We run hands-on robotics workshops in our fab lab, and we need a small 3D-printed two-wheel servo robot that each group builds, programs and then rebuilds with its own ideas. Our own team will make about 50 a year, so parts must be easy to replace here. Beginners put it together with screwdrivers and side cutters, no soldering. Just the rolling base, please. The group adds a hobby controller board, a breadboard, four AAA cells and a range sensor on top, about 130 g in all, so keep the top open.

It drives on smooth indoor tables, up to 35 °C, and has to turn on the spot. I want at least 0.1 m/s even when the cells have dropped from 6 V to 4.8 V. The controller has three-pin headers at 2.54 mm pitch and puts out the usual servo pulse, 1 to 2 ms every 20 ms. The supply gives up to 1 A per wheel. Bare, it should weigh under 150 g and fit a storage tray pocket of 125 x 125 mm, 65 mm high, with the leads folded on top. Keep the top within 3 degrees of level, or the range sensor sees the table. People will handle it roughly: count on 100 N from a hand leaning on the middle of the top, 50 N squeezing it across the wheels, and a 30 N knock from the front, down near the table.

We have filament and resin printers, a laser cutter, a small router, a bench lathe, a drill press and an electronics bench. We buy from hobby electronics shops, fastener merchants and plastics and plywood dealers, and machining, powder-printing and moulding firms nearby take small orders.

---

**What the table and the hands ask**

Bare base and load come to about 255 g, or 2.5 N. Even if the wheels carried all of it at a friction coefficient of 1, each could push only 1.25 N before slipping. Driving is therefore a light duty. Handling sets the structure: 100 N on the deck is forty times the loaded weight.

**Two drives on one line**

To turn on the spot, both wheels need their own drive on a common axis. Plain geared motors would need a driver board between the controller and each motor. A continuous-rotation servo takes the pulse directly and brings its own plug, so I buy two of standard size, 6 V and 0.47 N m stalled.

They lie base to base, shafts outward. Standing upright, with 30.8 mm of case above the shaft, they would put the deck top at 28 + 30.8 + 5 = 63.8 mm, which leaves no room in the tray for the leads. Lying down, the deck top is 43.2 mm above the table at the axle. Both shafts are at the rear end of their cases, and the motors sit ahead of them.

**Wheel size and torque**

The servo turns at 324 degrees/s, or 0.9 rev/s, at 6 V. A 56 mm wheel then gives π x 0.056 x 0.9 = 0.158 m/s, and about 0.127 m/s at 4.8 V. A 40 mm wheel would give 0.09 m/s on low cells and miss the target.

At the slip limit above, each wheel needs 1.25 N x 28 mm = 35 mN m. The servo is rated at 150 mN m, so the wheel slips before the drive labours.

The wheel is a 5 mm disc with six 13 mm windows, which leave a 3 mm rim. It sits on the servo's stock round horn, centred by a recess, with two 2.2 mm tapping screws 15 mm apart. At stall each screw takes 0.47 / 0.015 = 31 N sideways.

**A foot that slides**

A third support is needed under the nose. A ball caster would cut the drag and ease turning, but the drives have torque to spare for a plain foot. I estimate that the foot carries about 29 percent of the bare weight. At equal friction, its drag uses about 40 percent of the wheels' grip, enough left for a smooth table but not for steps.

The foot slides on the steel heads of three M3 screws, so the print itself doesn't wear. Their seats are 33.6 mm below the deck for the front pair and 34.2 mm for the rear one, both whole 0.2 mm layers. The deck then leans 2.1 degrees nose down, all three heads meet the table within 0.01 mm nominally, and the tip of the print clears it by 0.7 mm. A level deck would need front seats 2.6 mm lower; the sensor allows 3 degrees, so I keep the shorter foot. An open bore in the tip, 10.5 mm across, carries nothing in this build.

**Holding the servos without eight screws**

Each servo has four holes in its ears. Screws there would go sideways into the posts, and a 2.6 mm pilot in a 6 mm post leaves only 1.5 mm on its thinner side and wedges the printed layers apart. Instead, four posts locate the cases with 0.4 mm play at each end, the ears rest against the posts' outer faces, and one 3.6 mm cable tie binds deck and servos together just ahead of the shafts.

The tie does real work. Each wheel stands 19 mm outboard of the deck's edge, so pressing on the deck tries to roll the servos out of their seats. With all 100 N over the axle, each wheel takes 50 N, and the strap has to hold about 50 x 19 / 20.4 = 47 N. It is rated at 180 N.

**Hand, grip and knock**

- Hand on the deck: 100 N midway between axle and foot puts 44 N on the foot's front heads, or 57 N on the rear one if that carries alone. The front contact bends the deck more. Where the deck narrows, 30 mm behind the front contact, the stress is 44 x 30 / (45.5 x 5² / 6) = 7 MPa, taken as solid. A 3 mm deck would see 19 MPa, too much for a part-filled print that beginners lean on.
- Servo shaft: at 50 N per wheel, the root of the acetal spline sees 50 x 7.9 / 14.3 = 28 MPa, roughly half its yield. The upper bearing takes 50 x 18.3 / 7.3 = 125 N.
- Grip: the servo bottoms are 3.4 mm apart, so a squeeze goes through the ears into the posts. The shafts are nearer the rear posts, which take 50 x 34.2 / 47.6 = 36 N each. At a post's tip that gives 36 x 17 / 45 = 14 MPa above the root blend, across the layers, and the tie's own pull, not yet worked out, adds to it. Squeezed at the wheel rims instead of the hubs, the spline root sees 50 x 28 / 14.3 = 98 MPa, well past its yield.
- Knock: 30 N acting 31 mm below the deck pulls the two front foot screws with about 30 x 31 / 19.8 / 2 = 23.5 N each. They have 11 mm of thread in the foot.

**Three shapes to print**

At 50 a year no mould pays, and the lab must be able to replace a broken piece the same day. Filament printing in PLA does that, and PLA stays stiff at 35 °C. Resin would be more brittle in the posts, and powder printing would mean waiting for a supplier.

Each shape suits one bed position. The deck prints top face down, with posts and spigot growing upward. The wheel prints outer face down, so its recess opens upward and its load runs along the layers. The foot prints tip up, so the screw seats are top faces. None needs supports. Printed solid, the pieces would weigh about 78 g, and with some 92 g of bought parts, leads included, the base would pass 150 g; so they are part-filled.

**Leads**

Both three-core leads leave the rear of the cases and cross no moving joint. At about 250 mm as sold, they reach a controller on the deck. There is no switch: pulling the plugs stops the robot.

**Order of assembly and repair**

1. Slide the foot onto the keyed spigot under the nose. The two keys let it on one way only, with the holes in line.
2. Drive three M3 x 16 screws from above, then three from below until their heads are tight on their seats.
3. Lay the servos between the posts, leads to the rear, and draw the tie round. Cut its tail.
4. Fit each horn and its centre screw, then the wheel and its two screws.

The wheel's 6 mm bore gives a screwdriver access to the horn screw. To change a servo, cut the tie and fit a new one.

**Check against the brief**

- Tray 125 x 125 x 65 mm: met. The base is about 108 mm long, 111 mm wide over the wheel screws and 56 mm high; the leads fold onto the deck.
- Under 150 g: expected, at an estimated 125 g. Heavier prints could bring it to about 138 g, and the limit leaves them 150 - 92 = 58 g, so weigh the first one.
- 0.1 m/s at 4.8 V: met by calculation, 0.127 m/s running free and about 0.115 m/s at the slip limit.
- Turning on the spot: the two drives allow it, but it is to be tested with the load on. Bare, the foot's drag takes more than half of the wheels' turning grip, and weight toward the nose adds to it, so the cells belong over the servos.
- Top within 3 degrees: met, 2.1 degrees.
- Pulse, plug, 6 V and 1 A per wheel: met by the servo, though a stalled one draws the whole 1 A.
- Screwdrivers and cutters only: met.
- 35 °C: PLA softens only near 60 °C, but creep of the posts and strap under the tie's standing pull isn't shown. The pull that remains has to be worked out against the 47 N needed.
- Parts easy to replace: met. The lab prints all three shapes itself and buys the rest from stock.
- 130 g on an open top: met for strength. The strap stands 1.2 mm proud and the foot screws' heads 2 mm, so boards need foam tape or spacers.
- 100 N, 50 N and 30 N: the 50 N is missed at the wheel rims, and calls for a servo with a metal output shaft or for stops behind the rims. The rest is to be tested. The stresses there leave some margin, but they assume solid plastic and must be reworked for the walls and infill chosen, and the servo has no stated limit for side or end load on its shaft.

Weak spots still open: the wheel screws bite only the horn's 2 mm, less than one diameter, and each rebuild wears that thread; M2 screws with nuts behind the horn, its holes drilled out to 2.2 mm, would cure it. Bare PLA wheels have modest grip, which a rubber band round each rim would raise. It may be 1 mm thick at most, as that already tilts the deck to 2.9 degrees. Neither change is in the model yet. The steel heads may mark a soft tabletop, so I have to ask what your tables are made of. Starts with a full load need a test for nose lift, and may need a ramp in software.

design.py (build123d, millimetres) builds the pieces and their assembly, and ends with product, the parts list, where each made piece names the folder of its shop programs. Its other words: bodies: what moves as one, the first standing still; joins: how the copies of a body hold; joints: a tree, each at 0 in the pose drawn; couples: gears, screws, belts and cables; rolls: how it runs on the floor; cables: drawn only; order: each copy with the way it comes from, and how far; show: about six seconds of the product at work; along: threaded on before the wire is fixed; in_place: wound, tied or threaded where it sits; carries: the load of its use; yearly: how many are made in a year; spec: the ratings, loads, sizes and flows of such a product; drives: what moves each axis; tools: tool points with their payload.

FILE: design.py
"""Two-wheel printed servo robot. x points to the nose, y to the left wheel; the origin is on the floor under the wheel axis."""
import math

from build123d import *


# ---- Servo, bought complete (standard size, continuous rotation).
# Its own frame: z along the output shaft from the case bottom, x toward the motor end.
CASE_L, CASE_W, CASE_R = 40.8, 20.4, 1.2
CASE_WALL = 1.3
SHAFT_FROM_END = 10
CASE_MID = CASE_L / 2 - SHAFT_FROM_END
CASE_TOP, STEP_TOP = 35.8, 39.5
LOWER_SEAM, UPPER_SEAM, SEAM_EDGE, BOTTOM_BEVEL = 6.6, 27.5, 0.2, 2.2  # the upper seam is just above the deck
LIP_T, LIP_H, LIP_PLAY = 0.6, 0.8, 0.05
STEP_W, STEP_END, STEP_R, CROWN_D = 17.6, 24.5, 0.8, 18.6
BULGE_D, BULGE_TOP = 14.5, 38.5  # round boss over the second gear, at the step's end
SHOULDER_BLEND, STEP_BLEND = 1, 0.5
COLLAR_D, COLLAR_TOP = 13, 40.8
EAR_Z, EAR_T, EAR_SPAN, EAR_W = 28.3, 2.4, 54.5, 19
EAR_HOLE, EAR_PITCH, EAR_SLIT = 4.3, (48, 10), 2.6
EAR_RIB_T, EAR_RIB_H = 1.2, 2.6
LABEL_L, LABEL_W, LABEL_T, LABEL_X = 10.6, 16.4, 0.1, 18.3
CASE_SCREW_PITCH, CASE_SCREW_SEAT = (36, 15.6), 1.8
CASE_SCREW_D, CASE_SCREW_L, CASE_BOSS_D = 2, 30, 3.8
DECK_UNDER, DECK_TOP = 25.3, 26.5
LEAD_Z, CORE_D = 4.9, 1.3
GROMMET_NECK, GROMMET_BODY = (5.6, 3.4), (3, 7, 4.6)
SPLINE_D, SPLINE_TEETH, SPLINE_DEPTH, SPLINE_Z = 5.9, 25, 0.3, (41.4, 45.2)  # standard 25-tooth servo spline

# Four reductions, each as module, pinion teeth, wheel teeth, the pinion's profile shift; 278 to 1 in all
STAGES = [(0.25, 10, 62, 0.4), (0.3, 10, 50, 0.4), (0.4, 10, 35, 0.4), (0.4, 16, 41, 0.2)]
BACKLASH = 0.12  # of the module
CENTRES = [module * (pinion + wheel) / 2 for module, pinion, wheel, _ in STAGES]
RATIOS = [wheel / pinion for _, pinion, wheel, _ in STAGES]
MIDDLE_X = CENTRES[3]
MOTOR_X = MIDDLE_X + CENTRES[0]
PINION_Z = [(26.8, 28.4), (28.2, 30.2), (32.5, 36.6), (30.3, 34.3)]
WHEEL_Z = [(27, 28.2), (28.6, 30), (34.3, 36.3), (30.5, 34)]
PIN_D, PIN_PLAY, END_PLAY = 1.5, 0.06, 0.1
MIDDLE_PIN_Z, SHORT_PIN_Z = (23.8, 38.6), (29.2, 38.6)
HOOD_D, HOOD_TOP, BELL_D = 6.8, 31.2, 9.8
BEARING_BORE, BEARING_D, BEARING_W = 6, 10, 3  # MR106 ball bearing
LOWER_BEARING_Z, UPPER_BEARING_Z = 29.5, 36.8
MOTOR_D, MOTOR_Z, MOTOR_BOSS_D, MOTOR_SHAFT_D = 15.5, (6.4, DECK_UNDER), 5, 1.5
MOTOR_TAG_Y, ARMATURE_D, ARMATURE_Z = 5.5, 10.4, (13, 22)
POT_SIDE, POT_H, POT_BUSH_D, POT_SHAFT_D, POT_SCREW_X = 11, 5, 4.4, 3, 7.3
POT_SCREW_L, POT_TAG_X, POT_TAG_END, WIRE_PITCH = 4, -4.5, 17.5, 2.5
BOARD_L, BOARD_W, BOARD_T = 36, 16.4, 0.8
BOARD_Z = MOTOR_Z[0] - BOARD_T
LEAD_PAD_X = -6
PLUG_SIZE, PLUG_PITCH = (14, 8, 2.7), 2.54  # three-way servo socket for 0.64 square pins

# ---- Horn and wheel
HORN_D, HORN_T, HORN_FACE = 21, 2, 46.8
HORN_HUB_D, HORN_PILOT_D, HORN_PILOT_H, HORN_FLOOR = 8.6, 8.6, 1, 1
HORN_SCREW_D, HORN_SCREW_L = 2.6, 8
WHEEL_D, WHEEL_T, WHEEL_BORE = 56, 5, 6
WINDOWS, WINDOW_D, WINDOW_CIRCLE, WINDOW_ANGLE = 6, 13, 37, -45
WHEEL_SCREW_CIRCLE, WHEEL_HOLE, SPARE_HOLE = 15, 2.6, 2
WHEEL_SCREW_D, WHEEL_SCREW_L, HORN_HOLE = 2.2, 8, 1.7  # the thread bites through the whole of the stock horn's disc
WHEEL_ANGLE = {"left": 22, "right": 77}
AXLE_Z = WHEEL_D / 2

# ---- Chassis and foot
PRINT_EDGE, PRINT_FIT = 0.4, 0.4
DECK_T = 5
PLATE_Z = AXLE_Z + CASE_W / 2
DECK_Z = PLATE_Z + DECK_T
PLATE_HALF = 32
# Corners of the left half from tail to nose, each as x, y and its radius
PLATE_CORNERS = [(-19.5, 0, 150), (-17, 30.8, 3), (-7, PLATE_HALF, 30), (27, PLATE_HALF, 30), (37.5, 31, 3), (38.5, 23, 4), (63, 21, 40), (76, 16, 11), (80, 0, 28)]
SERVO_Y = 1.7  # from the centre line to each servo's bottom
SEAT_L, POST_L, POST_W, POST_R, POST_H = CASE_L + 0.8, 6, 7, 1.2, 20
POST_ROOT = 3  # blend at each post's inner face
FOOT_X, FOOT_D, FOOT_H, FOOT_BLEND = 62.5, 27, 35, 2
FOOT_CONE_H, FOOT_TIP_D, FOOT_BORE, FOOT_BORE_DEPTH = 4, 11.5, 10.5, 8
FOOT_SCREW_CIRCLE, FOOT_SCREW_ANGLES = 20, (48, 180, -48)
FOOT_SCREW_D, FOOT_HEAD_D, FOOT_HEAD_H, FOOT_HEAD_R, FOOT_SLOT = 3, 5.5, 2, 0.25, 0.8  # ISO 1207 M3
FOOT_SCREW_L, FOOT_PILOT, FOOT_CLEARANCE = 16, 2.6, 3.4  # the pilot prints 0.1 to 0.2 small
SKID_SEAT_D = 6
SKID_FRONT, SKID_REAR = 33.6, 34.2  # those seats below the plate, in whole layers, so that all three heads meet the floor
SPIGOT_D, SPIGOT_H, SPIGOT_PLAY, SOCKET_DEPTH = 8, 3, 0.3, 3.6  # a spigot under the nose centres the foot, a sliding fit
KEY_W, KEY_REACH, KEY_R = 3, 11, 1  # its two keys let the foot on one way only, with the screw holes in line
UPPER_SLOTS, LOWER_SLOTS = (15, 110, 85), (35, 30, 15)  # how the screws' slots stand

# ---- Cable tie, 3.6 x 300, its tail cut off
TIE_X, TIE_W, TIE_T, TIE_BLEND = 11, 3.6, 1.2, 0.5
TIE_HEAD, TIE_HEAD_Z, TIE_STUB = (6.2, 6.4, 4.6), 39, 1.5

ON_BASE = (Align.CENTER, Align.CENTER, Align.MIN)
HANGING = (Align.CENTER, Align.CENTER, Align.MAX)


def polar(radius, degrees):
    return radius * math.cos(math.radians(degrees)), radius * math.sin(math.radians(degrees))


def round_bar(diameter, z0, z1, at=((0, 0),)):
    """Upright cylinders from z0 to z1, as a list to add or to cut."""
    return [Solid.make_cylinder(diameter / 2, z1 - z0, Plane((x, y, z0))) for x, y in at]


FOOT_SCREWS = [polar(FOOT_SCREW_CIRCLE / 2, angle) for angle in FOOT_SCREW_ANGLES]
SKID_SEATS = [(x, y, -SKID_FRONT if x > 0 else -SKID_REAR) for x, y in FOOT_SCREWS]
KEY_ANGLE = (FOOT_SCREW_ANGLES[0] + FOOT_SCREW_ANGLES[1]) / 2  # to each side, midway between two screws
CASE_SCREWS = [(CASE_MID + i * CASE_SCREW_PITCH[0] / 2, k * CASE_SCREW_PITCH[1] / 2) for i in (-1, 1) for k in (-1, 1)]


# ================================================================ printed pieces


def spigot_outline(play=0):
    """The round spigot with its two keys; with play, the socket that takes it."""
    with BuildSketch() as outline:
        Circle(SPIGOT_D / 2)
        with Locations(Rotation(0, 0, KEY_ANGLE), Rotation(0, 0, -KEY_ANGLE)):
            Rectangle(KEY_REACH, KEY_W, align=(Align.MIN, Align.CENTER))
        fillet([corner for corner in outline.vertices() if abs(corner.Y) > KEY_R], KEY_R)
        if play:
            offset(amount=play / 2)
    return outline.sketch


def make_chassis():
    """Deck plate with four posts that seat the servos and a keyed spigot for the foot; its underside is z = 0."""
    corners = PLATE_CORNERS[::-1] + [(x, -y, radius) for x, y, radius in PLATE_CORNERS[1:-1]]
    post_face = SERVO_Y + EAR_Z
    with BuildPart() as chassis:
        with BuildSketch() as outline:
            Polygon(*[corner[:2] for corner in corners], align=None)
            for x, y, radius in corners:
                fillet(outline.vertices().sort_by_distance((x, y, 0))[0], radius)
        extrude(amount=DECK_T)
        chamfer(chassis.faces().sort_by(Axis.Z)[-1].edges(), PRINT_EDGE)
        with BuildSketch():
            with Locations((CASE_MID, 0)):
                with GridLocations(SEAT_L + POST_L, 2 * post_face - POST_W, 2, 2):
                    RectangleRounded(POST_L, POST_W, POST_R)
        extrude(amount=-POST_H)
        chamfer(chassis.edges().group_by(Axis.Z)[0], PRINT_EDGE)  # lead-in for the cases and ears
        inner = post_face - POST_W
        with BuildSketch(*[Plane.YZ.offset(CASE_MID + way * (SEAT_L + POST_L) / 2) for way in (-1, 1)]):  # the tie draws the ears against the posts
            with GridLocations(2 * inner - POST_ROOT + POST_R, 1, 2, 1):
                Rectangle(POST_ROOT + POST_R, POST_ROOT, align=(Align.CENTER, Align.MAX))
            with Locations((inner - POST_ROOT, -POST_ROOT), (POST_ROOT - inner, -POST_ROOT)):
                Circle(POST_ROOT, mode=Mode.SUBTRACT)
        extrude(amount=POST_L / 2, both=True)
        extrude(spigot_outline().moved(Location((FOOT_X, 0))), amount=SPIGOT_H, dir=(0, 0, -1))
        chamfer(chassis.faces(Select.LAST).sort_by(Axis.Z)[0].edges(), PRINT_EDGE)
        with Locations(*[(FOOT_X + x, y, DECK_T) for x, y in FOOT_SCREWS]):
            CounterSinkHole(FOOT_CLEARANCE / 2, FOOT_CLEARANCE / 2 + PRINT_EDGE, counter_sink_angle=90)
    return chassis.part


def make_wheel():
    """Disc wheel; z = 0 lies on the horn."""
    with BuildPart() as wheel:
        with BuildSketch():
            Circle(WHEEL_D / 2)
            with PolarLocations(WINDOW_CIRCLE / 2, WINDOWS, WINDOW_ANGLE):
                Circle(WINDOW_D / 2, mode=Mode.SUBTRACT)
            Circle(WHEEL_BORE / 2, mode=Mode.SUBTRACT)
        extrude(amount=WHEEL_T)
        chamfer([e for e in wheel.edges().filter_by(GeomType.CIRCLE) if e.radius > WINDOW_D], PRINT_EDGE)
        with Locations((0, 0, WHEEL_T)):
            with PolarLocations(WHEEL_SCREW_CIRCLE / 2, 2):
                CounterSinkHole(WHEEL_HOLE / 2, WHEEL_HOLE / 2 + 0.3, counter_sink_angle=90)
            with PolarLocations(WHEEL_SCREW_CIRCLE / 2, 2, 90):
                Hole(SPARE_HOLE / 2)
        with Locations(Plane.XY.rotated((180, 0, 0))):  # recess that centres the wheel on the horn
            seat = (HORN_PILOT_D + PRINT_FIT) / 2
            CounterSinkHole(seat, seat + PRINT_EDGE, HORN_PILOT_H + PRINT_FIT, 90)
    return wheel.part


def make_foot():
    """Front foot with a coned tip, a bore and three seats for the lower screws; z = 0 lies against the plate."""
    floor = FOOT_BORE_DEPTH - FOOT_H
    with BuildPart() as foot:
        with BuildSketch(Plane.XZ) as half:
            Polygon((0, 0), (0, floor + FOOT_BORE / 4), (FOOT_BORE / 2, floor), (FOOT_BORE / 2, -FOOT_H), (FOOT_TIP_D / 2, -FOOT_H),
                    (FOOT_D / 2, FOOT_CONE_H - FOOT_H), (FOOT_D / 2, -PRINT_EDGE), (FOOT_D / 2 - PRINT_EDGE, 0), align=None)
            fillet(half.vertices().group_by(Axis.X)[-1].sort_by(Axis.Y)[0], FOOT_BLEND)
        revolve(axis=Axis.Z)
        extrude(spigot_outline(SPIGOT_PLAY), amount=SOCKET_DEPTH, dir=(0, 0, -1), mode=Mode.SUBTRACT)
        chamfer(foot.faces().sort_by(Axis.Z)[-1].inner_wires()[0].edges(), PRINT_EDGE)
        with Locations(*SKID_SEATS):
            Cylinder(SKID_SEAT_D / 2, FOOT_CONE_H, align=HANGING, mode=Mode.SUBTRACT)
            Cylinder(SKID_SEAT_D / 2, FOOT_CONE_H, align=ON_BASE)
        with Locations(*FOOT_SCREWS):  # each pilot takes an upper and a lower screw, with a lead-in at both ends
            CounterSinkHole(FOOT_PILOT / 2, FOOT_PILOT / 2 + PRINT_EDGE, counter_sink_angle=90)
        with Locations(*SKID_SEATS):
            Cone(FOOT_PILOT / 2 + PRINT_EDGE, FOOT_PILOT / 2, PRINT_EDGE, align=ON_BASE, mode=Mode.SUBTRACT)
    return foot.part


# ================================================================ bought fasteners


def make_foot_screw():
    with BuildPart() as screw:
        Cylinder(FOOT_HEAD_D / 2, FOOT_HEAD_H, align=ON_BASE)
        fillet(screw.edges().sort_by(Axis.Z)[-1], FOOT_HEAD_R)
        with Locations((0, 0, FOOT_HEAD_H)):
            Box(FOOT_HEAD_D + 1, FOOT_SLOT, FOOT_HEAD_H, mode=Mode.SUBTRACT)
        add(round_bar(FOOT_SCREW_D, -FOOT_SCREW_L, 0))
        chamfer(screw.edges().sort_by(Axis.Z)[0], 0.4)
    return screw.part


def tapping_screw(diameter, length, head_d, head_h, flange_d=0):
    """Pointed pan-head screw with a cross recess; z = 0 is under the head."""
    with BuildPart() as screw:
        Cylinder(head_d / 2, head_h, align=ON_BASE)
        fillet(screw.edges().sort_by(Axis.Z)[-1], head_h / 2)
        if flange_d:
            Cylinder(flange_d / 2, head_h / 4, align=ON_BASE)
        for angle in (0, 90):
            with BuildSketch(Plane.XZ.rotated((0, 0, angle))):
                Polygon((-head_d / 3, head_h), (-head_d / 10, head_h / 3), (head_d / 10, head_h / 3), (head_d / 3, head_h), align=None)
            extrude(amount=diameter / 8, both=True, mode=Mode.SUBTRACT)
        add(round_bar(diameter, -length, 0))
        chamfer(screw.edges().sort_by(Axis.Z)[0], diameter / 3)
    return screw.part


def make_wheel_screw():
    return tapping_screw(WHEEL_SCREW_D, WHEEL_SCREW_L, 4, 1.8, flange_d=5.2)


def make_horn_screw():
    return tapping_screw(HORN_SCREW_D, HORN_SCREW_L, 4.8, 1.8)


def make_cable_tie():
    """The tie as drawn tight round plate and servos, in the robot's y and z; its head stands by the left wheel."""
    case, step, edge = SERVO_Y + CASE_TOP, SERVO_Y + STEP_TOP, PLATE_HALF + 1
    under, low, high = AXLE_Z - CASE_W / 2, AXLE_Z - STEP_W / 2 - 1, AXLE_Z + STEP_W / 2 + 1
    head_y = step + TIE_T / 2
    corners = [(-case - 0.5, under, 6), (case + 0.5, under, 6), (step, low, 1.5), (step, TIE_HEAD_Z, 0), (step - TIE_HEAD[1] / 3, TIE_HEAD_Z, 0),
               (edge, DECK_Z, 6), (-edge, DECK_Z, 6), (-step, high, 2.5), (-step, low, 1.5)]
    with BuildSketch() as bundle:
        Polygon(*[corner[:2] for corner in corners], align=None)
        for y, z, bend in corners:
            if bend:
                fillet(bundle.vertices().sort_by_distance((y, z, 0))[0], bend)
    with BuildPart() as tie:
        with BuildSketch(Plane.YZ):
            offset(bundle.sketch, amount=TIE_T)
            add(bundle.sketch, mode=Mode.SUBTRACT)
        extrude(amount=TIE_W / 2, both=True)
        fillet([edge for side in tie.faces().filter_by(Plane.YZ) for edge in side.outer_wire().edges()], TIE_BLEND)
        with BuildPart(mode=Mode.PRIVATE) as head:
            with Locations((0, head_y, TIE_HEAD_Z)):
                Box(*TIE_HEAD, align=ON_BASE)
            fillet(head.edges().filter_by(Axis.Z), 1.8)
            fillet(head.faces().sort_by(Axis.Z)[-1].edges(), 0.8)
            with Locations((0, head_y, TIE_HEAD_Z + TIE_HEAD[2])):
                Box(TIE_W + 0.5, 2 * TIE_T, 3, mode=Mode.SUBTRACT)  # the pawl's window
                Box(TIE_W, TIE_T, 2 * TIE_STUB + 0.2)  # the cut tail
        add(head.part)
    return tie.part


# ================================================================ the bought servo, part by part; its inside is that of its class


def case_section(inset=0):
    with BuildSketch() as section:
        with Locations((CASE_MID, 0)):
            RectangleRounded(CASE_L - 2 * inset, CASE_W - 2 * inset, max(CASE_R - inset, 0.3))
    return section.sketch


def case_block(z0, z1, inset=0):
    return Solid.extrude(case_section(inset).face().moved(Location((0, 0, z0))), (0, 0, z1 - z0))


def grommet_neck():
    """The grommet's waist, which the case joint pinches."""
    width, height = GROMMET_NECK
    return Solid.make_box(CASE_WALL, width, height, Plane((-SHAFT_FROM_END, -width / 2, LOWER_SEAM - height)))


def make_bottom_cover():
    def bevelled(inset):
        half, bevel = CASE_W / 2 - inset, BOTTOM_BEVEL - inset / 2
        with BuildSketch(Plane.YZ) as section:
            Polygon((bevel - half, inset), (half - bevel, inset), (half, inset + bevel), (half, LOWER_SEAM), (-half, LOWER_SEAM), (-half, inset + bevel), align=None)
        return section.sketch

    with BuildPart() as room:
        add(case_block(CASE_WALL, LOWER_SEAM, CASE_WALL))
        extrude(bevelled(CASE_WALL), amount=CASE_L, both=True, mode=Mode.INTERSECT)
        add(round_bar(CASE_BOSS_D + 2, 0, CASE_SCREW_SEAT + CASE_WALL, CASE_SCREWS), mode=Mode.SUBTRACT)
        add(round_bar(CASE_BOSS_D, 0, LOWER_SEAM - LIP_H, CASE_SCREWS), mode=Mode.SUBTRACT)
    with BuildPart() as cover:
        add(case_block(0, LOWER_SEAM))
        chamfer(cover.faces().sort_by(Axis.Z)[-1].edges(), SEAM_EDGE)
        extrude(bevelled(0), amount=CASE_L, both=True, mode=Mode.INTERSECT)
        add(room.part, mode=Mode.SUBTRACT)
        add(case_block(LOWER_SEAM - LIP_H, LOWER_SEAM, CASE_WALL - LIP_T - LIP_PLAY), mode=Mode.SUBTRACT)
        with BuildSketch():  # corner notches for the screw heads
            with Locations(*[(x + math.copysign(2, x), y + math.copysign(2, y)) for x, y in CASE_SCREWS]):
                RectangleRounded(CASE_BOSS_D + 4, CASE_BOSS_D + 4, CASE_BOSS_D / 2)
        extrude(amount=CASE_SCREW_SEAT, mode=Mode.SUBTRACT)
        add(round_bar(CASE_SCREW_D + 0.2, 0, LOWER_SEAM, CASE_SCREWS), mode=Mode.SUBTRACT)
        add(grommet_neck(), mode=Mode.SUBTRACT)
    return cover.part


def make_middle_case():
    motor, middle, pot_screw = [(MOTOR_X, 0)], [(MIDDLE_X, 0)], [(POT_SCREW_X, 0)]
    with BuildPart() as case:
        add(case_block(LOWER_SEAM, UPPER_SEAM))
        chamfer(case.faces().filter_by(Plane.XY).edges(), SEAM_EDGE)
        add(case_block(LOWER_SEAM - LIP_H, UPPER_SEAM + LIP_H, CASE_WALL - LIP_T))  # lips that locate both covers
        add(case_block(0, DECK_UNDER, CASE_WALL), mode=Mode.SUBTRACT)
        add(case_block(DECK_TOP, CASE_TOP, CASE_WALL), mode=Mode.SUBTRACT)
        with BuildSketch(Plane.XY.offset(LOWER_SEAM - LIP_H)):
            with Locations(*CASE_SCREWS):
                Circle(CASE_BOSS_D / 2)
            add(case_section(CASE_WALL - LIP_T), mode=Mode.INTERSECT)
        extrude(amount=UPPER_SEAM - LOWER_SEAM + 2 * LIP_H)
        add(round_bar(CASE_W - 2 * CASE_WALL + 0.4, DECK_UNDER - 9, DECK_UNDER, motor))  # motor pocket
        add(round_bar(MOTOR_D, 0, DECK_UNDER, motor), mode=Mode.SUBTRACT)
        add(round_bar(HOOD_D, DECK_TOP, HOOD_TOP, motor))  # hood over the pinion, which carries the short pin
        add(round_bar(MOTOR_BOSS_D, DECK_UNDER, DECK_TOP, motor), mode=Mode.SUBTRACT)
        add(round_bar(4, DECK_TOP, SHORT_PIN_Z[0] - 0.5, motor), mode=Mode.SUBTRACT)
        add(round_bar(2 * tip_radius(0) + 0.6, DECK_TOP, WHEEL_Z[0][1] + 0.3, middle), mode=Mode.SUBTRACT)
        add(round_bar(PIN_D, SHORT_PIN_Z[0], HOOD_TOP, motor), mode=Mode.SUBTRACT)
        add(round_bar(PIN_D + 0.9, MIDDLE_PIN_Z[0] - 0.8, WHEEL_Z[0][0] - END_PLAY, middle))
        add(round_bar(PIN_D, *MIDDLE_PIN_Z, middle), mode=Mode.SUBTRACT)
        add(round_bar(BEARING_BORE + 0.6, DECK_TOP, LOWER_BEARING_Z))  # stub for the lower bearing
        add(round_bar(BEARING_BORE, LOWER_BEARING_Z, LOWER_BEARING_Z + BEARING_W))
        add(round_bar(POT_BUSH_D, DECK_UNDER, CASE_TOP), mode=Mode.SUBTRACT)
        add(round_bar(3.5, DECK_UNDER - POT_H, DECK_UNDER, pot_screw))
        add(round_bar(0.8 * CASE_SCREW_D, 0, DECK_UNDER, pot_screw), mode=Mode.SUBTRACT)
        add(round_bar(CASE_SCREW_D + 0.2, 0, CASE_TOP, CASE_SCREWS), mode=Mode.SUBTRACT)
        add(grommet_neck(), mode=Mode.SUBTRACT)
    return case.part


def step_outline(inset=0):
    """The raised step over the third gear, and the round crown over the output."""
    half, end = STEP_W / 2 - inset, STEP_END - inset
    with BuildSketch() as outline:
        Rectangle(end, 2 * half, align=(Align.MIN, Align.CENTER))
        fillet(outline.vertices().group_by(Axis.X)[-1], STEP_R)
        Circle(CROWN_D / 2 - inset)
    return outline.face()


def make_gear_cover():
    ceiling, roof, seat_top = CASE_TOP - 1, STEP_TOP - 1.2, UPPER_BEARING_Z + BEARING_W
    pins = [(MIDDLE_X, 0), (MOTOR_X, 0)]
    with BuildPart() as cover:
        add(case_block(UPPER_SEAM, CASE_TOP))
        chamfer(cover.faces().sort_by(Axis.Z)[0].edges(), SEAM_EDGE)
        fillet(cover.faces().sort_by(Axis.Z)[-1].edges(), SHOULDER_BLEND)
        add(round_bar(BULGE_D, CASE_TOP, BULGE_TOP, [(MOTOR_X, 0)]))
        fillet(cover.faces().sort_by(Axis.Z)[-1].edges(), STEP_BLEND)
        extrude(step_outline().moved(Location((0, 0, ceiling))), amount=STEP_TOP - ceiling, dir=(0, 0, 1))
        fillet(cover.faces().sort_by(Axis.Z)[-1].edges(), STEP_BLEND)
        add(round_bar(COLLAR_D, STEP_TOP, COLLAR_TOP))
        chamfer(cover.edges().sort_by(Axis.Z)[-1], 0.4)
        with BuildSketch(Plane.XY.offset(EAR_Z)):
            with Locations((CASE_MID, 0)):
                RectangleRounded(EAR_SPAN, EAR_W, 1)
                with GridLocations(*EAR_PITCH, 2, 2):
                    Circle(EAR_HOLE / 2, mode=Mode.SUBTRACT)
                with GridLocations(EAR_SPAN, EAR_PITCH[1], 2, 2):
                    Rectangle(EAR_SPAN - EAR_PITCH[0], EAR_SLIT, mode=Mode.SUBTRACT)
        extrude(amount=EAR_T)
        with BuildSketch(Plane.XZ):  # a rib on each ear
            with Locations((CASE_MID, EAR_Z + EAR_T)):
                Polygon((0.5 - EAR_SPAN / 2, 0), (EAR_SPAN / 2 - 0.5, 0), (CASE_L / 2, EAR_RIB_H), (-CASE_L / 2, EAR_RIB_H), align=None)
        extrude(amount=EAR_RIB_T / 2, both=True)
        with BuildSketch(Plane.XY.offset(UPPER_SEAM)):  # the gear chamber
            add(case_section(CASE_WALL))
            with Locations(*CASE_SCREWS):
                Circle(CASE_BOSS_D / 2, mode=Mode.SUBTRACT)
        extrude(amount=ceiling - UPPER_SEAM, mode=Mode.SUBTRACT)
        add(Solid.extrude(step_outline(1).moved(Location((0, 0, ceiling))), (0, 0, roof - ceiling)), mode=Mode.SUBTRACT)
        add(case_block(UPPER_SEAM, UPPER_SEAM + LIP_H, CASE_WALL - LIP_T - LIP_PLAY), mode=Mode.SUBTRACT)
        add(round_bar(COLLAR_D, UPPER_BEARING_Z, roof))  # seat of the upper bearing
        add(round_bar(BEARING_D, UPPER_BEARING_Z, seat_top), mode=Mode.SUBTRACT)
        add(round_bar(BEARING_D - 1.2, seat_top, seat_top + 0.2), mode=Mode.SUBTRACT)
        add(round_bar(BEARING_BORE + 0.4, seat_top, COLLAR_TOP), mode=Mode.SUBTRACT)
        for pin, gear_top in zip(pins, (WHEEL_Z[2][1], PINION_Z[2][1])):
            add(round_bar(PIN_D + 1.7, gear_top + END_PLAY, roof, [pin]))
        add(round_bar(PIN_D, ceiling, MIDDLE_PIN_Z[1], pins), mode=Mode.SUBTRACT)
        add(round_bar(0.8 * CASE_SCREW_D, UPPER_SEAM, ceiling - 1, CASE_SCREWS), mode=Mode.SUBTRACT)
    return cover.part


def make_case_screw():
    return tapping_screw(CASE_SCREW_D, CASE_SCREW_L, 3.4, 1.5)


def make_label():
    with BuildPart() as label:
        with BuildSketch(Plane.XY.offset(STEP_TOP)):
            with Locations((LABEL_X, 0)):
                RectangleRounded(LABEL_L, LABEL_W, 0.6)
        extrude(amount=LABEL_T)
    return label.part


def tip_radius(stage):
    module, _, wheel, shift = STAGES[stage]
    return module * (wheel / 2 + 1 - shift)


def toothed(stage, is_wheel):
    """One toothed rim of a stage: involute, 20 degrees. At angle 0 its teeth mesh with the mate's along x."""
    module, pinion, wheel, shift = STAGES[stage]
    teeth, shift = (wheel, -shift) if is_wheel else (pinion, shift)
    z0, z1 = (WHEEL_Z if is_wheel else PINION_Z)[stage]
    pressure, pitch = math.radians(20), module * teeth / 2
    base, tip, root = pitch * math.cos(pressure), pitch + module * (1 + shift), pitch - module * (1.25 - shift)
    start = max(base, root)

    def half_tooth(radius):
        roll = math.acos(min(base / radius, 1))
        at_pitch = (math.pi / 2 + 2 * shift * math.tan(pressure) - BACKLASH / 2) / teeth
        return math.degrees(at_pitch + math.tan(pressure) - pressure - math.tan(roll) + roll)

    toward_mate = 180 if is_wheel == (stage == 1) else 0
    first = toward_mate + (180 / teeth if is_wheel else 0)
    flank = (start, (start + tip) / 2, tip)
    edges = []
    for k in range(teeth):
        angle = first + 360 * k / teeth
        rise, fall = ([polar(r, angle + side * half_tooth(r)) for r in flank] for side in (-1, 1))
        gap = [polar(root, angle + half_tooth(start)), polar(root, angle + 360 / teeth - half_tooth(start))]
        edges += [Edge.make_three_point_arc(*rise), Edge.make_line(rise[2], fall[2]), Edge.make_three_point_arc(*fall[::-1]), Edge.make_line(*gap)]
        if start > root:
            edges += [Edge.make_line(fall[0], gap[0]), Edge.make_line(gap[1], polar(start, angle + 360 / teeth - half_tooth(start)))]
    return Solid.extrude(Face(Wire(edges)).moved(Location((0, 0, z0))), (0, 0, z1 - z0))


def splined(z0, z1):
    points = [polar(SPLINE_D / 2 - SPLINE_DEPTH * (k % 2), 180 * k / SPLINE_TEETH) for k in range(2 * SPLINE_TEETH)]
    return Solid.extrude(Face(Wire.make_polygon([(x, y, z0) for x, y in points])), (0, 0, z1 - z0))


def make_motor_pinion():
    with BuildPart() as pinion:
        add(toothed(0, False))
        add(round_bar(MOTOR_SHAFT_D, *PINION_Z[0]), mode=Mode.SUBTRACT)
    return pinion.part


def make_first_gear():
    with BuildPart() as gear:
        add([toothed(0, True), toothed(1, False)])
        add(round_bar(PIN_D + PIN_PLAY, *MIDDLE_PIN_Z), mode=Mode.SUBTRACT)
    return gear.part


def make_second_gear():
    """Bell-shaped, to ride on the hood over the motor pinion."""
    with BuildPart() as gear:
        add([toothed(1, True), *round_bar(BELL_D, WHEEL_Z[1][1], PINION_Z[2][0]), toothed(2, False)])
        add(round_bar(HOOD_D + 0.8, WHEEL_Z[1][0], HOOD_TOP + END_PLAY), mode=Mode.SUBTRACT)
        add(round_bar(PIN_D + PIN_PLAY, *SHORT_PIN_Z), mode=Mode.SUBTRACT)
    return gear.part


def make_third_gear():
    with BuildPart() as gear:
        add([toothed(2, True), toothed(3, False)])
        add(round_bar(PIN_D + PIN_PLAY, *MIDDLE_PIN_Z), mode=Mode.SUBTRACT)
    return gear.part


def make_output_gear():
    """It has no stop lug, and its socket runs clear of the potentiometer's shaft."""
    seat_top = LOWER_BEARING_Z + BEARING_W
    with BuildPart() as gear:
        add(toothed(3, True))
        add(round_bar(BEARING_BORE + 1, WHEEL_Z[3][1], UPPER_BEARING_Z))
        add(round_bar(BEARING_BORE, UPPER_BEARING_Z, SPLINE_Z[0]))
        add(splined(*SPLINE_Z))
        add(round_bar(BEARING_D, LOWER_BEARING_Z, seat_top), mode=Mode.SUBTRACT)
        add(round_bar(BEARING_D - 1.2, seat_top, seat_top + 0.3), mode=Mode.SUBTRACT)
        add(round_bar(POT_SHAFT_D + 0.8, seat_top, WHEEL_Z[3][1] + 1), mode=Mode.SUBTRACT)
        add(round_bar(0.8 * HORN_SCREW_D, SPLINE_Z[1] - HORN_SCREW_L, SPLINE_Z[1]), mode=Mode.SUBTRACT)
    return gear.part


def gear_pin(z0, z1):
    with BuildPart() as pin:
        add(round_bar(PIN_D, z0, z1))
        chamfer(pin.edges().filter_by(GeomType.CIRCLE), 0.15)
    return pin.part


def make_middle_pin():
    return gear_pin(*MIDDLE_PIN_Z)


def make_short_pin():
    return gear_pin(*SHORT_PIN_Z)


def make_bearing_inner():
    with BuildPart() as ring:
        add(round_bar(BEARING_BORE + 1.4, 0, BEARING_W))
        add(round_bar(BEARING_BORE, 0, BEARING_W), mode=Mode.SUBTRACT)
    return ring.part


def make_bearing_outer():
    """The outer ring with its balls and shields"""
    with BuildPart() as ring:
        add(round_bar(BEARING_D, 0, BEARING_W))
        add(round_bar(BEARING_D - 1.2, 0, BEARING_W), mode=Mode.SUBTRACT)
        add(round_bar(BEARING_D - 1.2, 0.2, BEARING_W - 0.2))
        add(round_bar(BEARING_BORE + 1.5, 0, BEARING_W), mode=Mode.SUBTRACT)
    return ring.part


def make_motor_stator():
    """Can, two magnets, and the end cap with its bush, brushes and tags."""
    low, high = MOTOR_Z
    with BuildPart() as stator:
        add(round_bar(MOTOR_D, low, high))
        fillet(stator.edges().sort_by(Axis.Z)[-1], 0.6)
        add(round_bar(MOTOR_BOSS_D, high, DECK_TOP - END_PLAY) + round_bar(MOTOR_BOSS_D, low - 1.5, low))
        add(round_bar(MOTOR_D - 1.2, low + 1.5, high - 0.8), mode=Mode.SUBTRACT)
        with BuildSketch(Plane.XY.offset(ARMATURE_Z[0] - 0.5)):
            Circle(MOTOR_D / 2 - 0.3)
            Circle(ARMATURE_D / 2 + 0.3, mode=Mode.SUBTRACT)
            Rectangle(MOTOR_D, 4, mode=Mode.SUBTRACT)
        extrude(amount=ARMATURE_Z[1] - ARMATURE_Z[0] + 1)
        with Locations((0, 0, low + 1.5)):
            with GridLocations(1, 4.1, 1, 2):
                Box(1.5, 1, 2, align=ON_BASE)
        with Locations((0, 0, low - 2)):
            with GridLocations(1, 2 * MOTOR_TAG_Y, 1, 2):
                Box(1.5, 0.4, 2, align=ON_BASE)
        add(round_bar(MOTOR_SHAFT_D + PIN_PLAY, low - 1, DECK_TOP), mode=Mode.SUBTRACT)
    return stator.part


def make_motor_rotor():
    """Shaft, commutator and three wound poles."""
    low, high = ARMATURE_Z
    with BuildPart() as rotor:
        with BuildSketch(Plane.XY.offset(low)):
            Circle(ARMATURE_D / 2)
            with PolarLocations(ARMATURE_D / 2, 3, 60):
                Rectangle(6, 1.2, mode=Mode.SUBTRACT)
        extrude(amount=high - low)
        with Locations((0, 0, (low + high) / 2)):
            with PolarLocations(2.6, 3):
                Box(2.6, 3.6, high - low + 3)
        add(round_bar(3, MOTOR_Z[0] + 1.5 + END_PLAY, MOTOR_Z[1] - 0.8 - END_PLAY))
        add(round_bar(MOTOR_SHAFT_D, MOTOR_Z[0] - 0.8, PINION_Z[0][1]))
    return rotor.part


def make_potentiometer():
    low = DECK_UNDER - POT_H
    with BuildPart() as pot:
        with BuildSketch(Plane.XY.offset(low)):
            RectangleRounded(POT_SIDE, POT_SIDE, 1.5)
        extrude(amount=POT_H)
        add(round_bar(POT_BUSH_D, DECK_UNDER, LOWER_BEARING_Z) + round_bar(POT_SHAFT_D, LOWER_BEARING_Z, WHEEL_Z[3][1]))
        with Locations((POT_TAG_X, 0, POT_TAG_END)):
            with GridLocations(1, WIRE_PITCH, 1, 3):
                Box(0.4, 1, low - POT_TAG_END, align=ON_BASE)
    return pot.part


def make_pot_screw():
    return tapping_screw(CASE_SCREW_D, POT_SCREW_L, 3.4, 1.5, flange_d=5.4)


def make_servo_board():
    with BuildPart() as board:
        with BuildSketch(Plane.XY.offset(BOARD_Z)):
            with Locations((CASE_MID + 0.5, 0)):
                Rectangle(BOARD_L, BOARD_W)
            with Locations(*CASE_SCREWS):
                Circle(CASE_BOSS_D / 2 + 0.4, mode=Mode.SUBTRACT)
            with Locations((MOTOR_X, 0)):
                Circle(MOTOR_BOSS_D / 2 + 0.2, mode=Mode.SUBTRACT)
                with GridLocations(1, 2 * MOTOR_TAG_Y, 1, 2):
                    Rectangle(1.6, 0.5, mode=Mode.SUBTRACT)
        extrude(amount=BOARD_T)
    return board.part


def small_outline(length, width, height, legs):
    """A surface-mount chip with legs on both long sides."""
    with BuildPart() as chip:
        Box(length, width, height, align=ON_BASE)
        with GridLocations(length / legs, 1, legs, 1):
            Box(length / legs / 2.5, width + 2, 0.3, align=ON_BASE)
    return chip.part


def make_control_chip():
    return small_outline(5, 4.4, 1.5, 7)


def make_bridge_chip():
    return small_outline(4.9, 3.9, 1.5, 4)


def make_capacitor():
    with BuildPart() as capacitor:
        Box(3.5, 2.8, 1.9, align=ON_BASE)
    return capacitor.part


def make_grommet():
    length, width, height = GROMMET_BODY
    with BuildPart() as grommet:
        with Locations((-SHAFT_FROM_END - length / 2, 0, LEAD_Z)):
            Box(length, width, height)
        fillet(grommet.edges().filter_by(Axis.X), 1)
        chamfer(grommet.faces().sort_by(Axis.X)[0].edges(), 0.5)
        add(grommet_neck())
        with Locations((CASE_WALL - SHAFT_FROM_END + 0.4, 0, LEAD_Z)):
            Box(0.8, width, height)
        with Locations((-SHAFT_FROM_END, 0, LEAD_Z)):
            Box(4 * length, 3 * CORE_D + 0.2, CORE_D + 0.1, mode=Mode.SUBTRACT)
    return grommet.part


def make_plug():
    """The lead enters at x = 0; the pins of the controller go in at the far end."""
    length, width, height = PLUG_SIZE
    with BuildPart() as plug:
        with Locations((length / 2, 0, 0)):
            Box(length, width, height, align=ON_BASE)
        chamfer(plug.edges().filter_by(Axis.X).group_by(Axis.Z)[0], 0.6)  # keyed by two bevels
        for x, z, size in ((0, height / 2, (6, 1.8, 1.8)), (length, height / 2, (12, 1, 1)), (length / 2, height, (2.5, 1.6, 0.8))):
            with Locations((x, 0, z)):
                with GridLocations(1, PLUG_PITCH, 1, 3):
                    Box(*size, mode=Mode.SUBTRACT)
    return plug.part


def make_horn():
    """Round horn; in the servo's frame."""
    floor = SPLINE_Z[1] + HORN_FLOOR
    with BuildPart() as horn:
        add(round_bar(HORN_D, HORN_FACE - HORN_T, HORN_FACE) + round_bar(HORN_HUB_D, SPLINE_Z[0] + 0.2, HORN_FACE))
        add(round_bar(HORN_PILOT_D, HORN_FACE, HORN_FACE + HORN_PILOT_H))
        chamfer(horn.edges().sort_by(Axis.Z)[-1], 0.3)
        add(splined(*SPLINE_Z), mode=Mode.SUBTRACT)
        add(round_bar(HORN_SCREW_D + 0.3, SPLINE_Z[1], floor) + round_bar(WHEEL_BORE - 0.4, floor, HORN_FACE + HORN_PILOT_H), mode=Mode.SUBTRACT)
        with Locations((0, 0, HORN_FACE)):
            with PolarLocations(WHEEL_SCREW_CIRCLE / 2, 4):
                Hole(HORN_HOLE / 2)
    return horn.part


# ================================================================ places

SIDES = {"left": 1, "right": -1}
# The robot leans forward about the wheel axis, by some 2 degrees, until the rounded rims of the lower heads meet the floor
RIM_AHEAD = FOOT_X + FOOT_SCREWS[0][0] + FOOT_HEAD_D / 2 - FOOT_HEAD_R
RIM_BELOW = AXLE_Z - PLATE_Z + SKID_FRONT + FOOT_HEAD_H - FOOT_HEAD_R
NOSE_DOWN = math.degrees(math.asin((AXLE_Z - FOOT_HEAD_R) / math.hypot(RIM_AHEAD, RIM_BELOW)) - math.atan2(RIM_BELOW, RIM_AHEAD))
STANCE = Location((0, 0, AXLE_Z), (0, NOSE_DOWN, 0)) * Location((0, 0, -AXLE_Z))
UP, AHEAD = Plane(STANCE).z_dir, Plane(STANCE).x_dir
SERVO = {side: STANCE * Location((0, way * SERVO_Y, AXLE_Z), (-90 * way, 0, 0)) for side, way in SIDES.items()}
DOWNWARD = Location((0, 0, 0), (180, 0, 0))
CHIP_PLACES = {"control": [(0.5, -3.8)], "bridge": [(8.5, -3.8), (8.5, 3.8)], "capacitor": [(0.5, 4)]}

# Each lead on its way to the floor: point, heading, and how far the ribbon has rolled from upright
LEAD_WAY = {
    "left": [((-43, 0, 27), -160, -80), ((-64, -8, 22), -155, -100), ((-86, -20, 15), -151, -110), ((-112, -34, 9), -145, -105), ((-133, -53, 3), -133, -95)],
    "right": [((-28, -15, 24), -146, 25), ((-43, -22, 18), -153, 45), ((-70, -36, 12), -156, 55), ((-96, -46, 8), -155, 65), ((-120, -59, 3), -144, 85)],
}
PLUG_AT = {"left": ((-143, -65), -130), "right": ((-132, -70), -133)}  # the leads are about 250 long as sold, and are drawn shorter


def on_servos(x=0, y=0, z=0):
    return [place * Location((x, y, z)) for place in SERVO.values()]


def on_shafts(x, turns, z=0):
    """A part of both gear trains that makes so many turns for one of the wheel."""
    return [SERVO[side] * Location((x, 0, z), (0, 0, turns * angle)) for side, angle in WHEEL_ANGLE.items()]

TURNS = [math.prod(-ratio for ratio in RATIOS[stage:]) for stage in range(4)]  # motor, first, second and third gear

if __name__ == "__main__":
    foot_screw, wheel_screw, case_screw = make_foot_screw(), make_wheel_screw(), make_case_screw()
    bottom_cover, middle_case, gear_cover, label = make_bottom_cover(), make_middle_case(), make_gear_cover(), make_label()
    stator, rotor, pinion = make_motor_stator(), make_motor_rotor(), make_motor_pinion()
    first_gear, second_gear, third_gear, output_gear = make_first_gear(), make_second_gear(), make_third_gear(), make_output_gear()
    middle_pin, short_pin, inner_ring, outer_ring = make_middle_pin(), make_short_pin(), make_bearing_inner(), make_bearing_outer()
    pot, pot_screw, board, grommet, plug = make_potentiometer(), make_pot_screw(), make_servo_board(), make_grommet(), make_plug()
    control_chip, bridge_chip, capacitor = make_control_chip(), make_bridge_chip(), make_capacitor()
    horn, horn_screw, wheel = make_horn(), make_horn_screw(), make_wheel()
    bearings = on_servos(z=LOWER_BEARING_Z) + on_servos(z=UPPER_BEARING_Z)
    on_board = {kind: [servo * Location((x, y, MOTOR_Z[0])) for servo in SERVO.values() for x, y in spots] for kind, spots in CHIP_PLACES.items()}
    assembly = Compound(children=[
        STANCE * Location((0, 0, PLATE_Z)) * make_chassis(),  # Chassis-1
        STANCE * Location((FOOT_X, 0, PLATE_Z)) * make_foot(),  # Foot-1
        *[STANCE * Location((FOOT_X + x, y, DECK_Z), (0, 0, slot)) * foot_screw for (x, y), slot in zip(FOOT_SCREWS, UPPER_SLOTS)],  # Foot screw
        *[STANCE * Location((FOOT_X + x, y, PLATE_Z + z), (180, 0, -slot)) * foot_screw for (x, y, z), slot in zip(SKID_SEATS, LOWER_SLOTS)],  # Foot screw
        STANCE * Location((TIE_X, 0, 0)) * make_cable_tie(),  # Cable tie-1
        *[place * wheel for place in on_shafts(0, 1, HORN_FACE)],  # Wheel
        *[place * Location((x * WHEEL_SCREW_CIRCLE / 2, 0, WHEEL_T)) * wheel_screw for place in on_shafts(0, 1, HORN_FACE) for x in (-1, 1)],  # Wheel screw
        *[place * horn for place in on_shafts(0, 1)],  # Horn
        *[place * horn_screw for place in on_shafts(0, 1, SPLINE_Z[1] + HORN_FLOOR)],  # Horn screw
        *[place * bottom_cover for place in on_servos()],  # Servo bottom cover
        *[place * middle_case for place in on_servos()],  # Servo middle case
        *[place * gear_cover for place in on_servos()],  # Servo gear cover
        *[place * Location((x, y, CASE_SCREW_SEAT)) * DOWNWARD * case_screw for place in on_servos() for x, y in CASE_SCREWS],  # Servo case screw
        *[place * label for place in on_servos()],  # Servo label
        *[place * stator for place in on_servos(MOTOR_X)],  # Servo motor stator
        *[place * rotor for place in on_shafts(MOTOR_X, TURNS[0])],  # Servo motor rotor
        *[place * pinion for place in on_shafts(MOTOR_X, TURNS[0])],  # Servo pinion
        *[place * first_gear for place in on_shafts(MIDDLE_X, TURNS[1])],  # Servo first gear
        *[place * second_gear for place in on_shafts(MOTOR_X, TURNS[2])],  # Servo second gear
        *[place * third_gear for place in on_shafts(MIDDLE_X, TURNS[3])],  # Servo third gear
        *[place * output_gear for place in on_shafts(0, 1)],  # Servo output gear
        *[place * middle_pin for place in on_servos(MIDDLE_X)],  # Servo middle pin
        *[place * short_pin for place in on_servos(MOTOR_X)],  # Servo short pin
        *[place * inner_ring for place in bearings],  # Servo bearing inner ring
        *[place * outer_ring for place in bearings],  # Servo bearing outer ring
        *[place * pot for place in on_servos()],  # Servo potentiometer
        *[place * DOWNWARD * pot_screw for place in on_servos(POT_SCREW_X, z=DECK_UNDER - POT_H)],  # Servo retaining screw
        *[place * board for place in on_servos()],  # Servo board
        *[place * control_chip for place in on_board["control"]],  # Servo control chip
        *[place * bridge_chip for place in on_board["bridge"]],  # Servo bridge chip
        *[place * capacitor for place in on_board["capacitor"]],  # Servo capacitor
        *[place * grommet for place in on_servos()],  # Servo grommet
        *[Location((*at, 0), (0, 0, heading)) * plug for at, heading in PLUG_AT.values()],  # Servo plug
    ])


# ================================================================ product


def own_thread(diameter, pitch, length, plain=0):
    """The thread of a screw that forms its own mate in plastic."""
    return [{"male": True, "d": diameter, "pitch": -pitch, "from": [0, 0, -plain], "to": [0, 0, -length]}]


STALL_TORQUE = 0.47
SERVO_UNIT = f"hobby servo standard 40 g, turns on and on, 6 V 1 A, {STALL_TORQUE} N m (SM-S4303R)"
SERVO_PARTS = {  # material, finish, grams, copies in one servo; motor, potentiometer and plug go by their main material
    "bottom cover": ("PBT-GF30", "#161616 plastic", 2.0, 1),
    "middle case": ("PBT-GF30", "#161616 plastic", 6.4, 1),
    "gear cover": ("PBT-GF30", "#161616 plastic", 4.0, 1),
    "case screw": ("steel", "zinc steel", 0.7, 4),
    "label": ("PET", "#dfe6df plastic", 0.02, 1),
    "motor stator": ("steel", "zinc steel", 8.5, 1),
    "motor rotor": ("copper", "copper", 5, 1),
    "pinion": ("brass", "brass", 0.06, 1),
    "first gear": ("acetal (POM)", "white plastic", 0.3, 1),
    "second gear": ("acetal (POM)", "white plastic", 0.5, 1),
    "third gear": ("acetal (POM)", "white plastic", 0.6, 1),
    "output gear": ("acetal (POM)", "black plastic", 1.1, 1),
    "middle pin": ("bearing steel 100Cr6", "steel", 0.2, 1),
    "short pin": ("bearing steel 100Cr6", "steel", 0.13, 1),
    "bearing inner ring": ("bearing steel 100Cr6", "steel", 0.25, 2),
    "bearing outer ring": ("bearing steel 100Cr6", "steel", 0.45, 2),
    "potentiometer": ("PBT-GF30", "black plastic", 1.1, 1),
    "retaining screw": ("steel", "zinc steel", 0.2, 1),
    "board": ("FR4", "#1c6b3a plastic", 0.9, 1),
    "control chip": ("epoxy", "black plastic", 0.08, 1),
    "bridge chip": ("epoxy", "black plastic", 0.08, 2),
    "capacitor": ("epoxy", "#d9a521 plastic", 0.06, 1),
    "grommet": ("rubber", "black rubber", 0.15, 1),
    "plug": ("PA6", "black plastic", 0.5, 1),
}
pieces = {
    "Chassis": {"folder": "chassis", "material": "PLA", "finish": "#14529e plastic"},
    "Wheel": {"folder": "wheel", "material": "PLA", "finish": "#62d05e plastic"},
    "Foot": {"folder": "foot", "material": "PLA", "finish": "#62d05e plastic"},
    "Foot screw": {"bought": "slotted cheese head screw ISO 1207 M3x16", "material": "steel", "finish": "zinc steel", "grams": 1.1,
                   "threads": own_thread(FOOT_SCREW_D, 0.5, FOOT_SCREW_L)},
    "Wheel screw": {"bought": "flanged pan head tapping screw 2.2 x 8", "material": "steel", "finish": "nickel", "grams": 0.35,
                    "threads": own_thread(WHEEL_SCREW_D, 0.8, WHEEL_SCREW_L)},
    "Horn": {"bought": "round servo horn 21, 25-tooth spline", "material": "PA6", "finish": "#161616 plastic", "grams": 0.9},
    "Horn screw": {"bought": "pan head tapping screw 2.6 x 8", "material": "steel", "finish": "blackened steel", "grams": 0.45,
                   "threads": own_thread(HORN_SCREW_D, 0.9, HORN_SCREW_L)},
    "Cable tie": {"bought": "cable tie 3.6 x 300, nylon, 180 N", "material": "pa66", "finish": "#d8d8d0 plastic", "grams": 1, "flexible": True},
    **{f"Servo {part}": {"bought": SERVO_UNIT, "material": material, "finish": finish, "grams": grams} for part, (material, finish, grams, _) in SERVO_PARTS.items()},
}
pieces["Servo case screw"]["threads"] = own_thread(CASE_SCREW_D, 0.6, CASE_SCREW_L, plain=22)
pieces["Servo retaining screw"]["threads"] = own_thread(CASE_SCREW_D, 0.6, POT_SCREW_L)


def on_frame(x, y, z):
    return list((STANCE * Location((x, y, z))).position)


def in_robot(side, x, y, z):
    return list((SERVO[side] * Location((x, y, z))).position)


def servo_copies(n):
    """All copies that come as servo n, with the plug on its lead."""
    names = []
    for part, (*_, count) in SERVO_PARTS.items():
        numbers = (n, n + 2) if "bearing" in part else range((n - 1) * count + 1, n * count + 1)
        names += [f"Servo {part}-{k}" for k in numbers]
    return names


def lead_core(side, k):
    """Core k (-1, 0, 1) of a flat lead, from its pad under the board through the grommet to the plug."""
    way = SIDES[side]
    points = [["frame", in_robot(side, x, k * CORE_D, LEAD_Z), list(-AHEAD)] for x in (LEAD_PAD_X, -SHAFT_FROM_END - GROMMET_BODY[0] - 1)]
    (x, y), plug_heading = PLUG_AT[side]
    stations = [*LEAD_WAY[side], ((x, y, PLUG_SIZE[2] / 2), plug_heading, -90 * way)]
    for i, (point, heading, roll) in enumerate(stations):
        last = i == len(stations) - 1
        along = Vector(*polar(1, heading), 0)
        across = Vector(0, 0, -way) * math.cos(math.radians(roll)) + Vector(*polar(1, heading + 90), 0) * way * math.sin(math.radians(roll))
        drop = 0 if last else -0.22
        spot = Vector(point) + across * k * (PLUG_PITCH if last else CORE_D) + along * 2.9 * last
        points.append(["frame", list(spot), [along.X, along.Y, drop]])
    return points


bodies, joints, couples, drives, cables = {"frame": ["Chassis-1"]}, [], [], [], []
# Supply: one rail of 6 V, 1 A stalled for each servo, on the red and black cores of its lead. This is the bare base: its wiring ends at the two plugs,
# and the user ties four AAA cells and a controller on the deck.
# The white core brings the controller's pulse to the servo's control chip; two bridge chips drive the motor, whose tags are soldered into the board.
# Three short wires join the potentiometer, which sets the neutral point. There is no brake, encoder or stop button: pulling the plugs cuts the drives.
for n, side in enumerate(SIDES, 1):
    bodies[f"{side} wheel"] = [f"Servo output gear-{n}", f"Servo bearing outer ring-{n}", f"Servo bearing inner ring-{n + 2}",
                               f"Horn-{n}", f"Horn screw-{n}", f"Wheel-{n}", f"Wheel screw-{2 * n - 1}", f"Wheel screw-{2 * n}"]
    joints.append({"name": f"{side} wheel", "type": "hinge", "on": "frame", "moves": f"{side} wheel", "at": in_robot(side, 0, 0, UPPER_BEARING_Z), "axis": [0, 1, 0]})
    driver, driver_copy = f"{side} wheel", f"Servo output gear-{n}"
    for stage, shaft, part, x in ((3, "third gear", "third gear", MIDDLE_X), (2, "second gear", "second gear", MOTOR_X), (1, "first gear", "first gear", MIDDLE_X), (0, "motor", "pinion", MOTOR_X)):
        name, copy = f"{side} {shaft}", f"Servo {part}-{n}"
        bodies[name] = [copy] + [f"Servo motor rotor-{n}"] * (stage == 0)
        joints.append({"name": name, "type": "hinge", "on": "frame", "moves": name, "at": in_robot(side, x, 0, PINION_Z[stage][0]), "axis": [0, 1, 0]})
        couples.append({"follows": name, "drive": driver, "ratio": -RATIOS[stage], "between": [copy, driver_copy]})
        driver, driver_copy = name, copy
    drives.append({"joint": f"{side} wheel", "by": [f"Servo motor stator-{n}", f"Servo motor rotor-{n}"], "rated": 0.15, "peak": STALL_TORQUE, "speed": 324, "brake": False})
    for k, colour in zip((-1, 0, 1), ("black", "red", "white")):
        cables.append({"d": CORE_D, "finish": f"{colour} plastic", "through": lead_core(side, k)})
        cables.append({"d": 0.8, "finish": "grey plastic", "through": [["frame", in_robot(side, POT_TAG_X, k * WIRE_PITCH, z), [0, -SIDES[side], 0]] for z in (POT_TAG_END, MOTOR_Z[0])]})

product = {
    "name": "Two-wheel printed servo robot",
    "yearly": 50,
    "pieces": pieces,
    "bodies": bodies,
    "joins": [["Cable tie-1", copy, "tie"] for copy in ("Chassis-1", "Servo gear cover-1", "Servo gear cover-2")],  # its ratchet holds the strap tight; the teeth are left off
    "joints": joints,
    "couples": couples,
    "drives": drives,
    "cables": cables,
    "rolls": {"along": [1, 0, 0], "wheels": [["left wheel", "Wheel-1"], ["right wheel", "Wheel-2"]]},
    "tools": [{"on": "Chassis-1", "at": on_frame(CASE_MID, 0, DECK_Z), "payload_kg": 0.13}],
    "carries": [{"on": ["Chassis-1"], "newtons": 1.3}],
    "order": [
        {"put": ["Chassis-1"]},
        {"put": ["Foot-1"], "from": list(-UP), "travel": 25},
        {"put": [f"Foot screw-{k}" for k in (1, 2, 3)], "from": list(UP), "travel": 20},
        {"put": [f"Foot screw-{k}" for k in (4, 5, 6)], "from": list(-UP), "travel": 20},
        *[{"put": servo_copies(n), "from": list(-UP), "travel": 30} for n in (1, 2)],
        {"put": ["Cable tie-1"], "in_place": "tied"},
        *[{"put": copies, "from": [0, way, 0], "travel": 15} for n, way in enumerate(SIDES.values(), 1)
          for copies in ([f"Horn-{n}"], [f"Horn screw-{n}"], [f"Wheel-{n}"], [f"Wheel screw-{2 * n - 1}", f"Wheel screw-{2 * n}"])],
    ],
    "show": [
        {"move": {"roll": 200}, "seconds": 2},
        {"move": {"roll": 120}, "seconds": 1},
        {"move": {"roll": 220}, "seconds": 1},
        {"move": {"roll": 0}, "seconds": 2.2},
    ],
    "spec": {
        "grams": 125,  # an estimate: the sum of two servos, the prints and the screws
        "volts": 6,
        "loads": [  # a stalled wheel, and handling: a hand on the deck, a grip across the wheels, a knock on the foot
            *[{"joint": f"{side} wheel", "newton_metres": STALL_TORQUE} for side in SIDES],
            {"on": "Chassis-1", "newtons": 100, "way": [0, 0, -1], "at": on_frame(FOOT_X / 2, 0, DECK_Z)},
            {"on": "Wheel-1", "newtons": 50, "way": [0, -1, 0], "at": in_robot("left", 0, 0, HORN_FACE + WHEEL_T)},
            {"on": "Foot-1", "newtons": 30, "way": [-1, 0, 0], "at": on_frame(FOOT_X + FOOT_D / 2, 0, PLATE_Z - FOOT_H + FOOT_CONE_H)},
        ],
    },
}
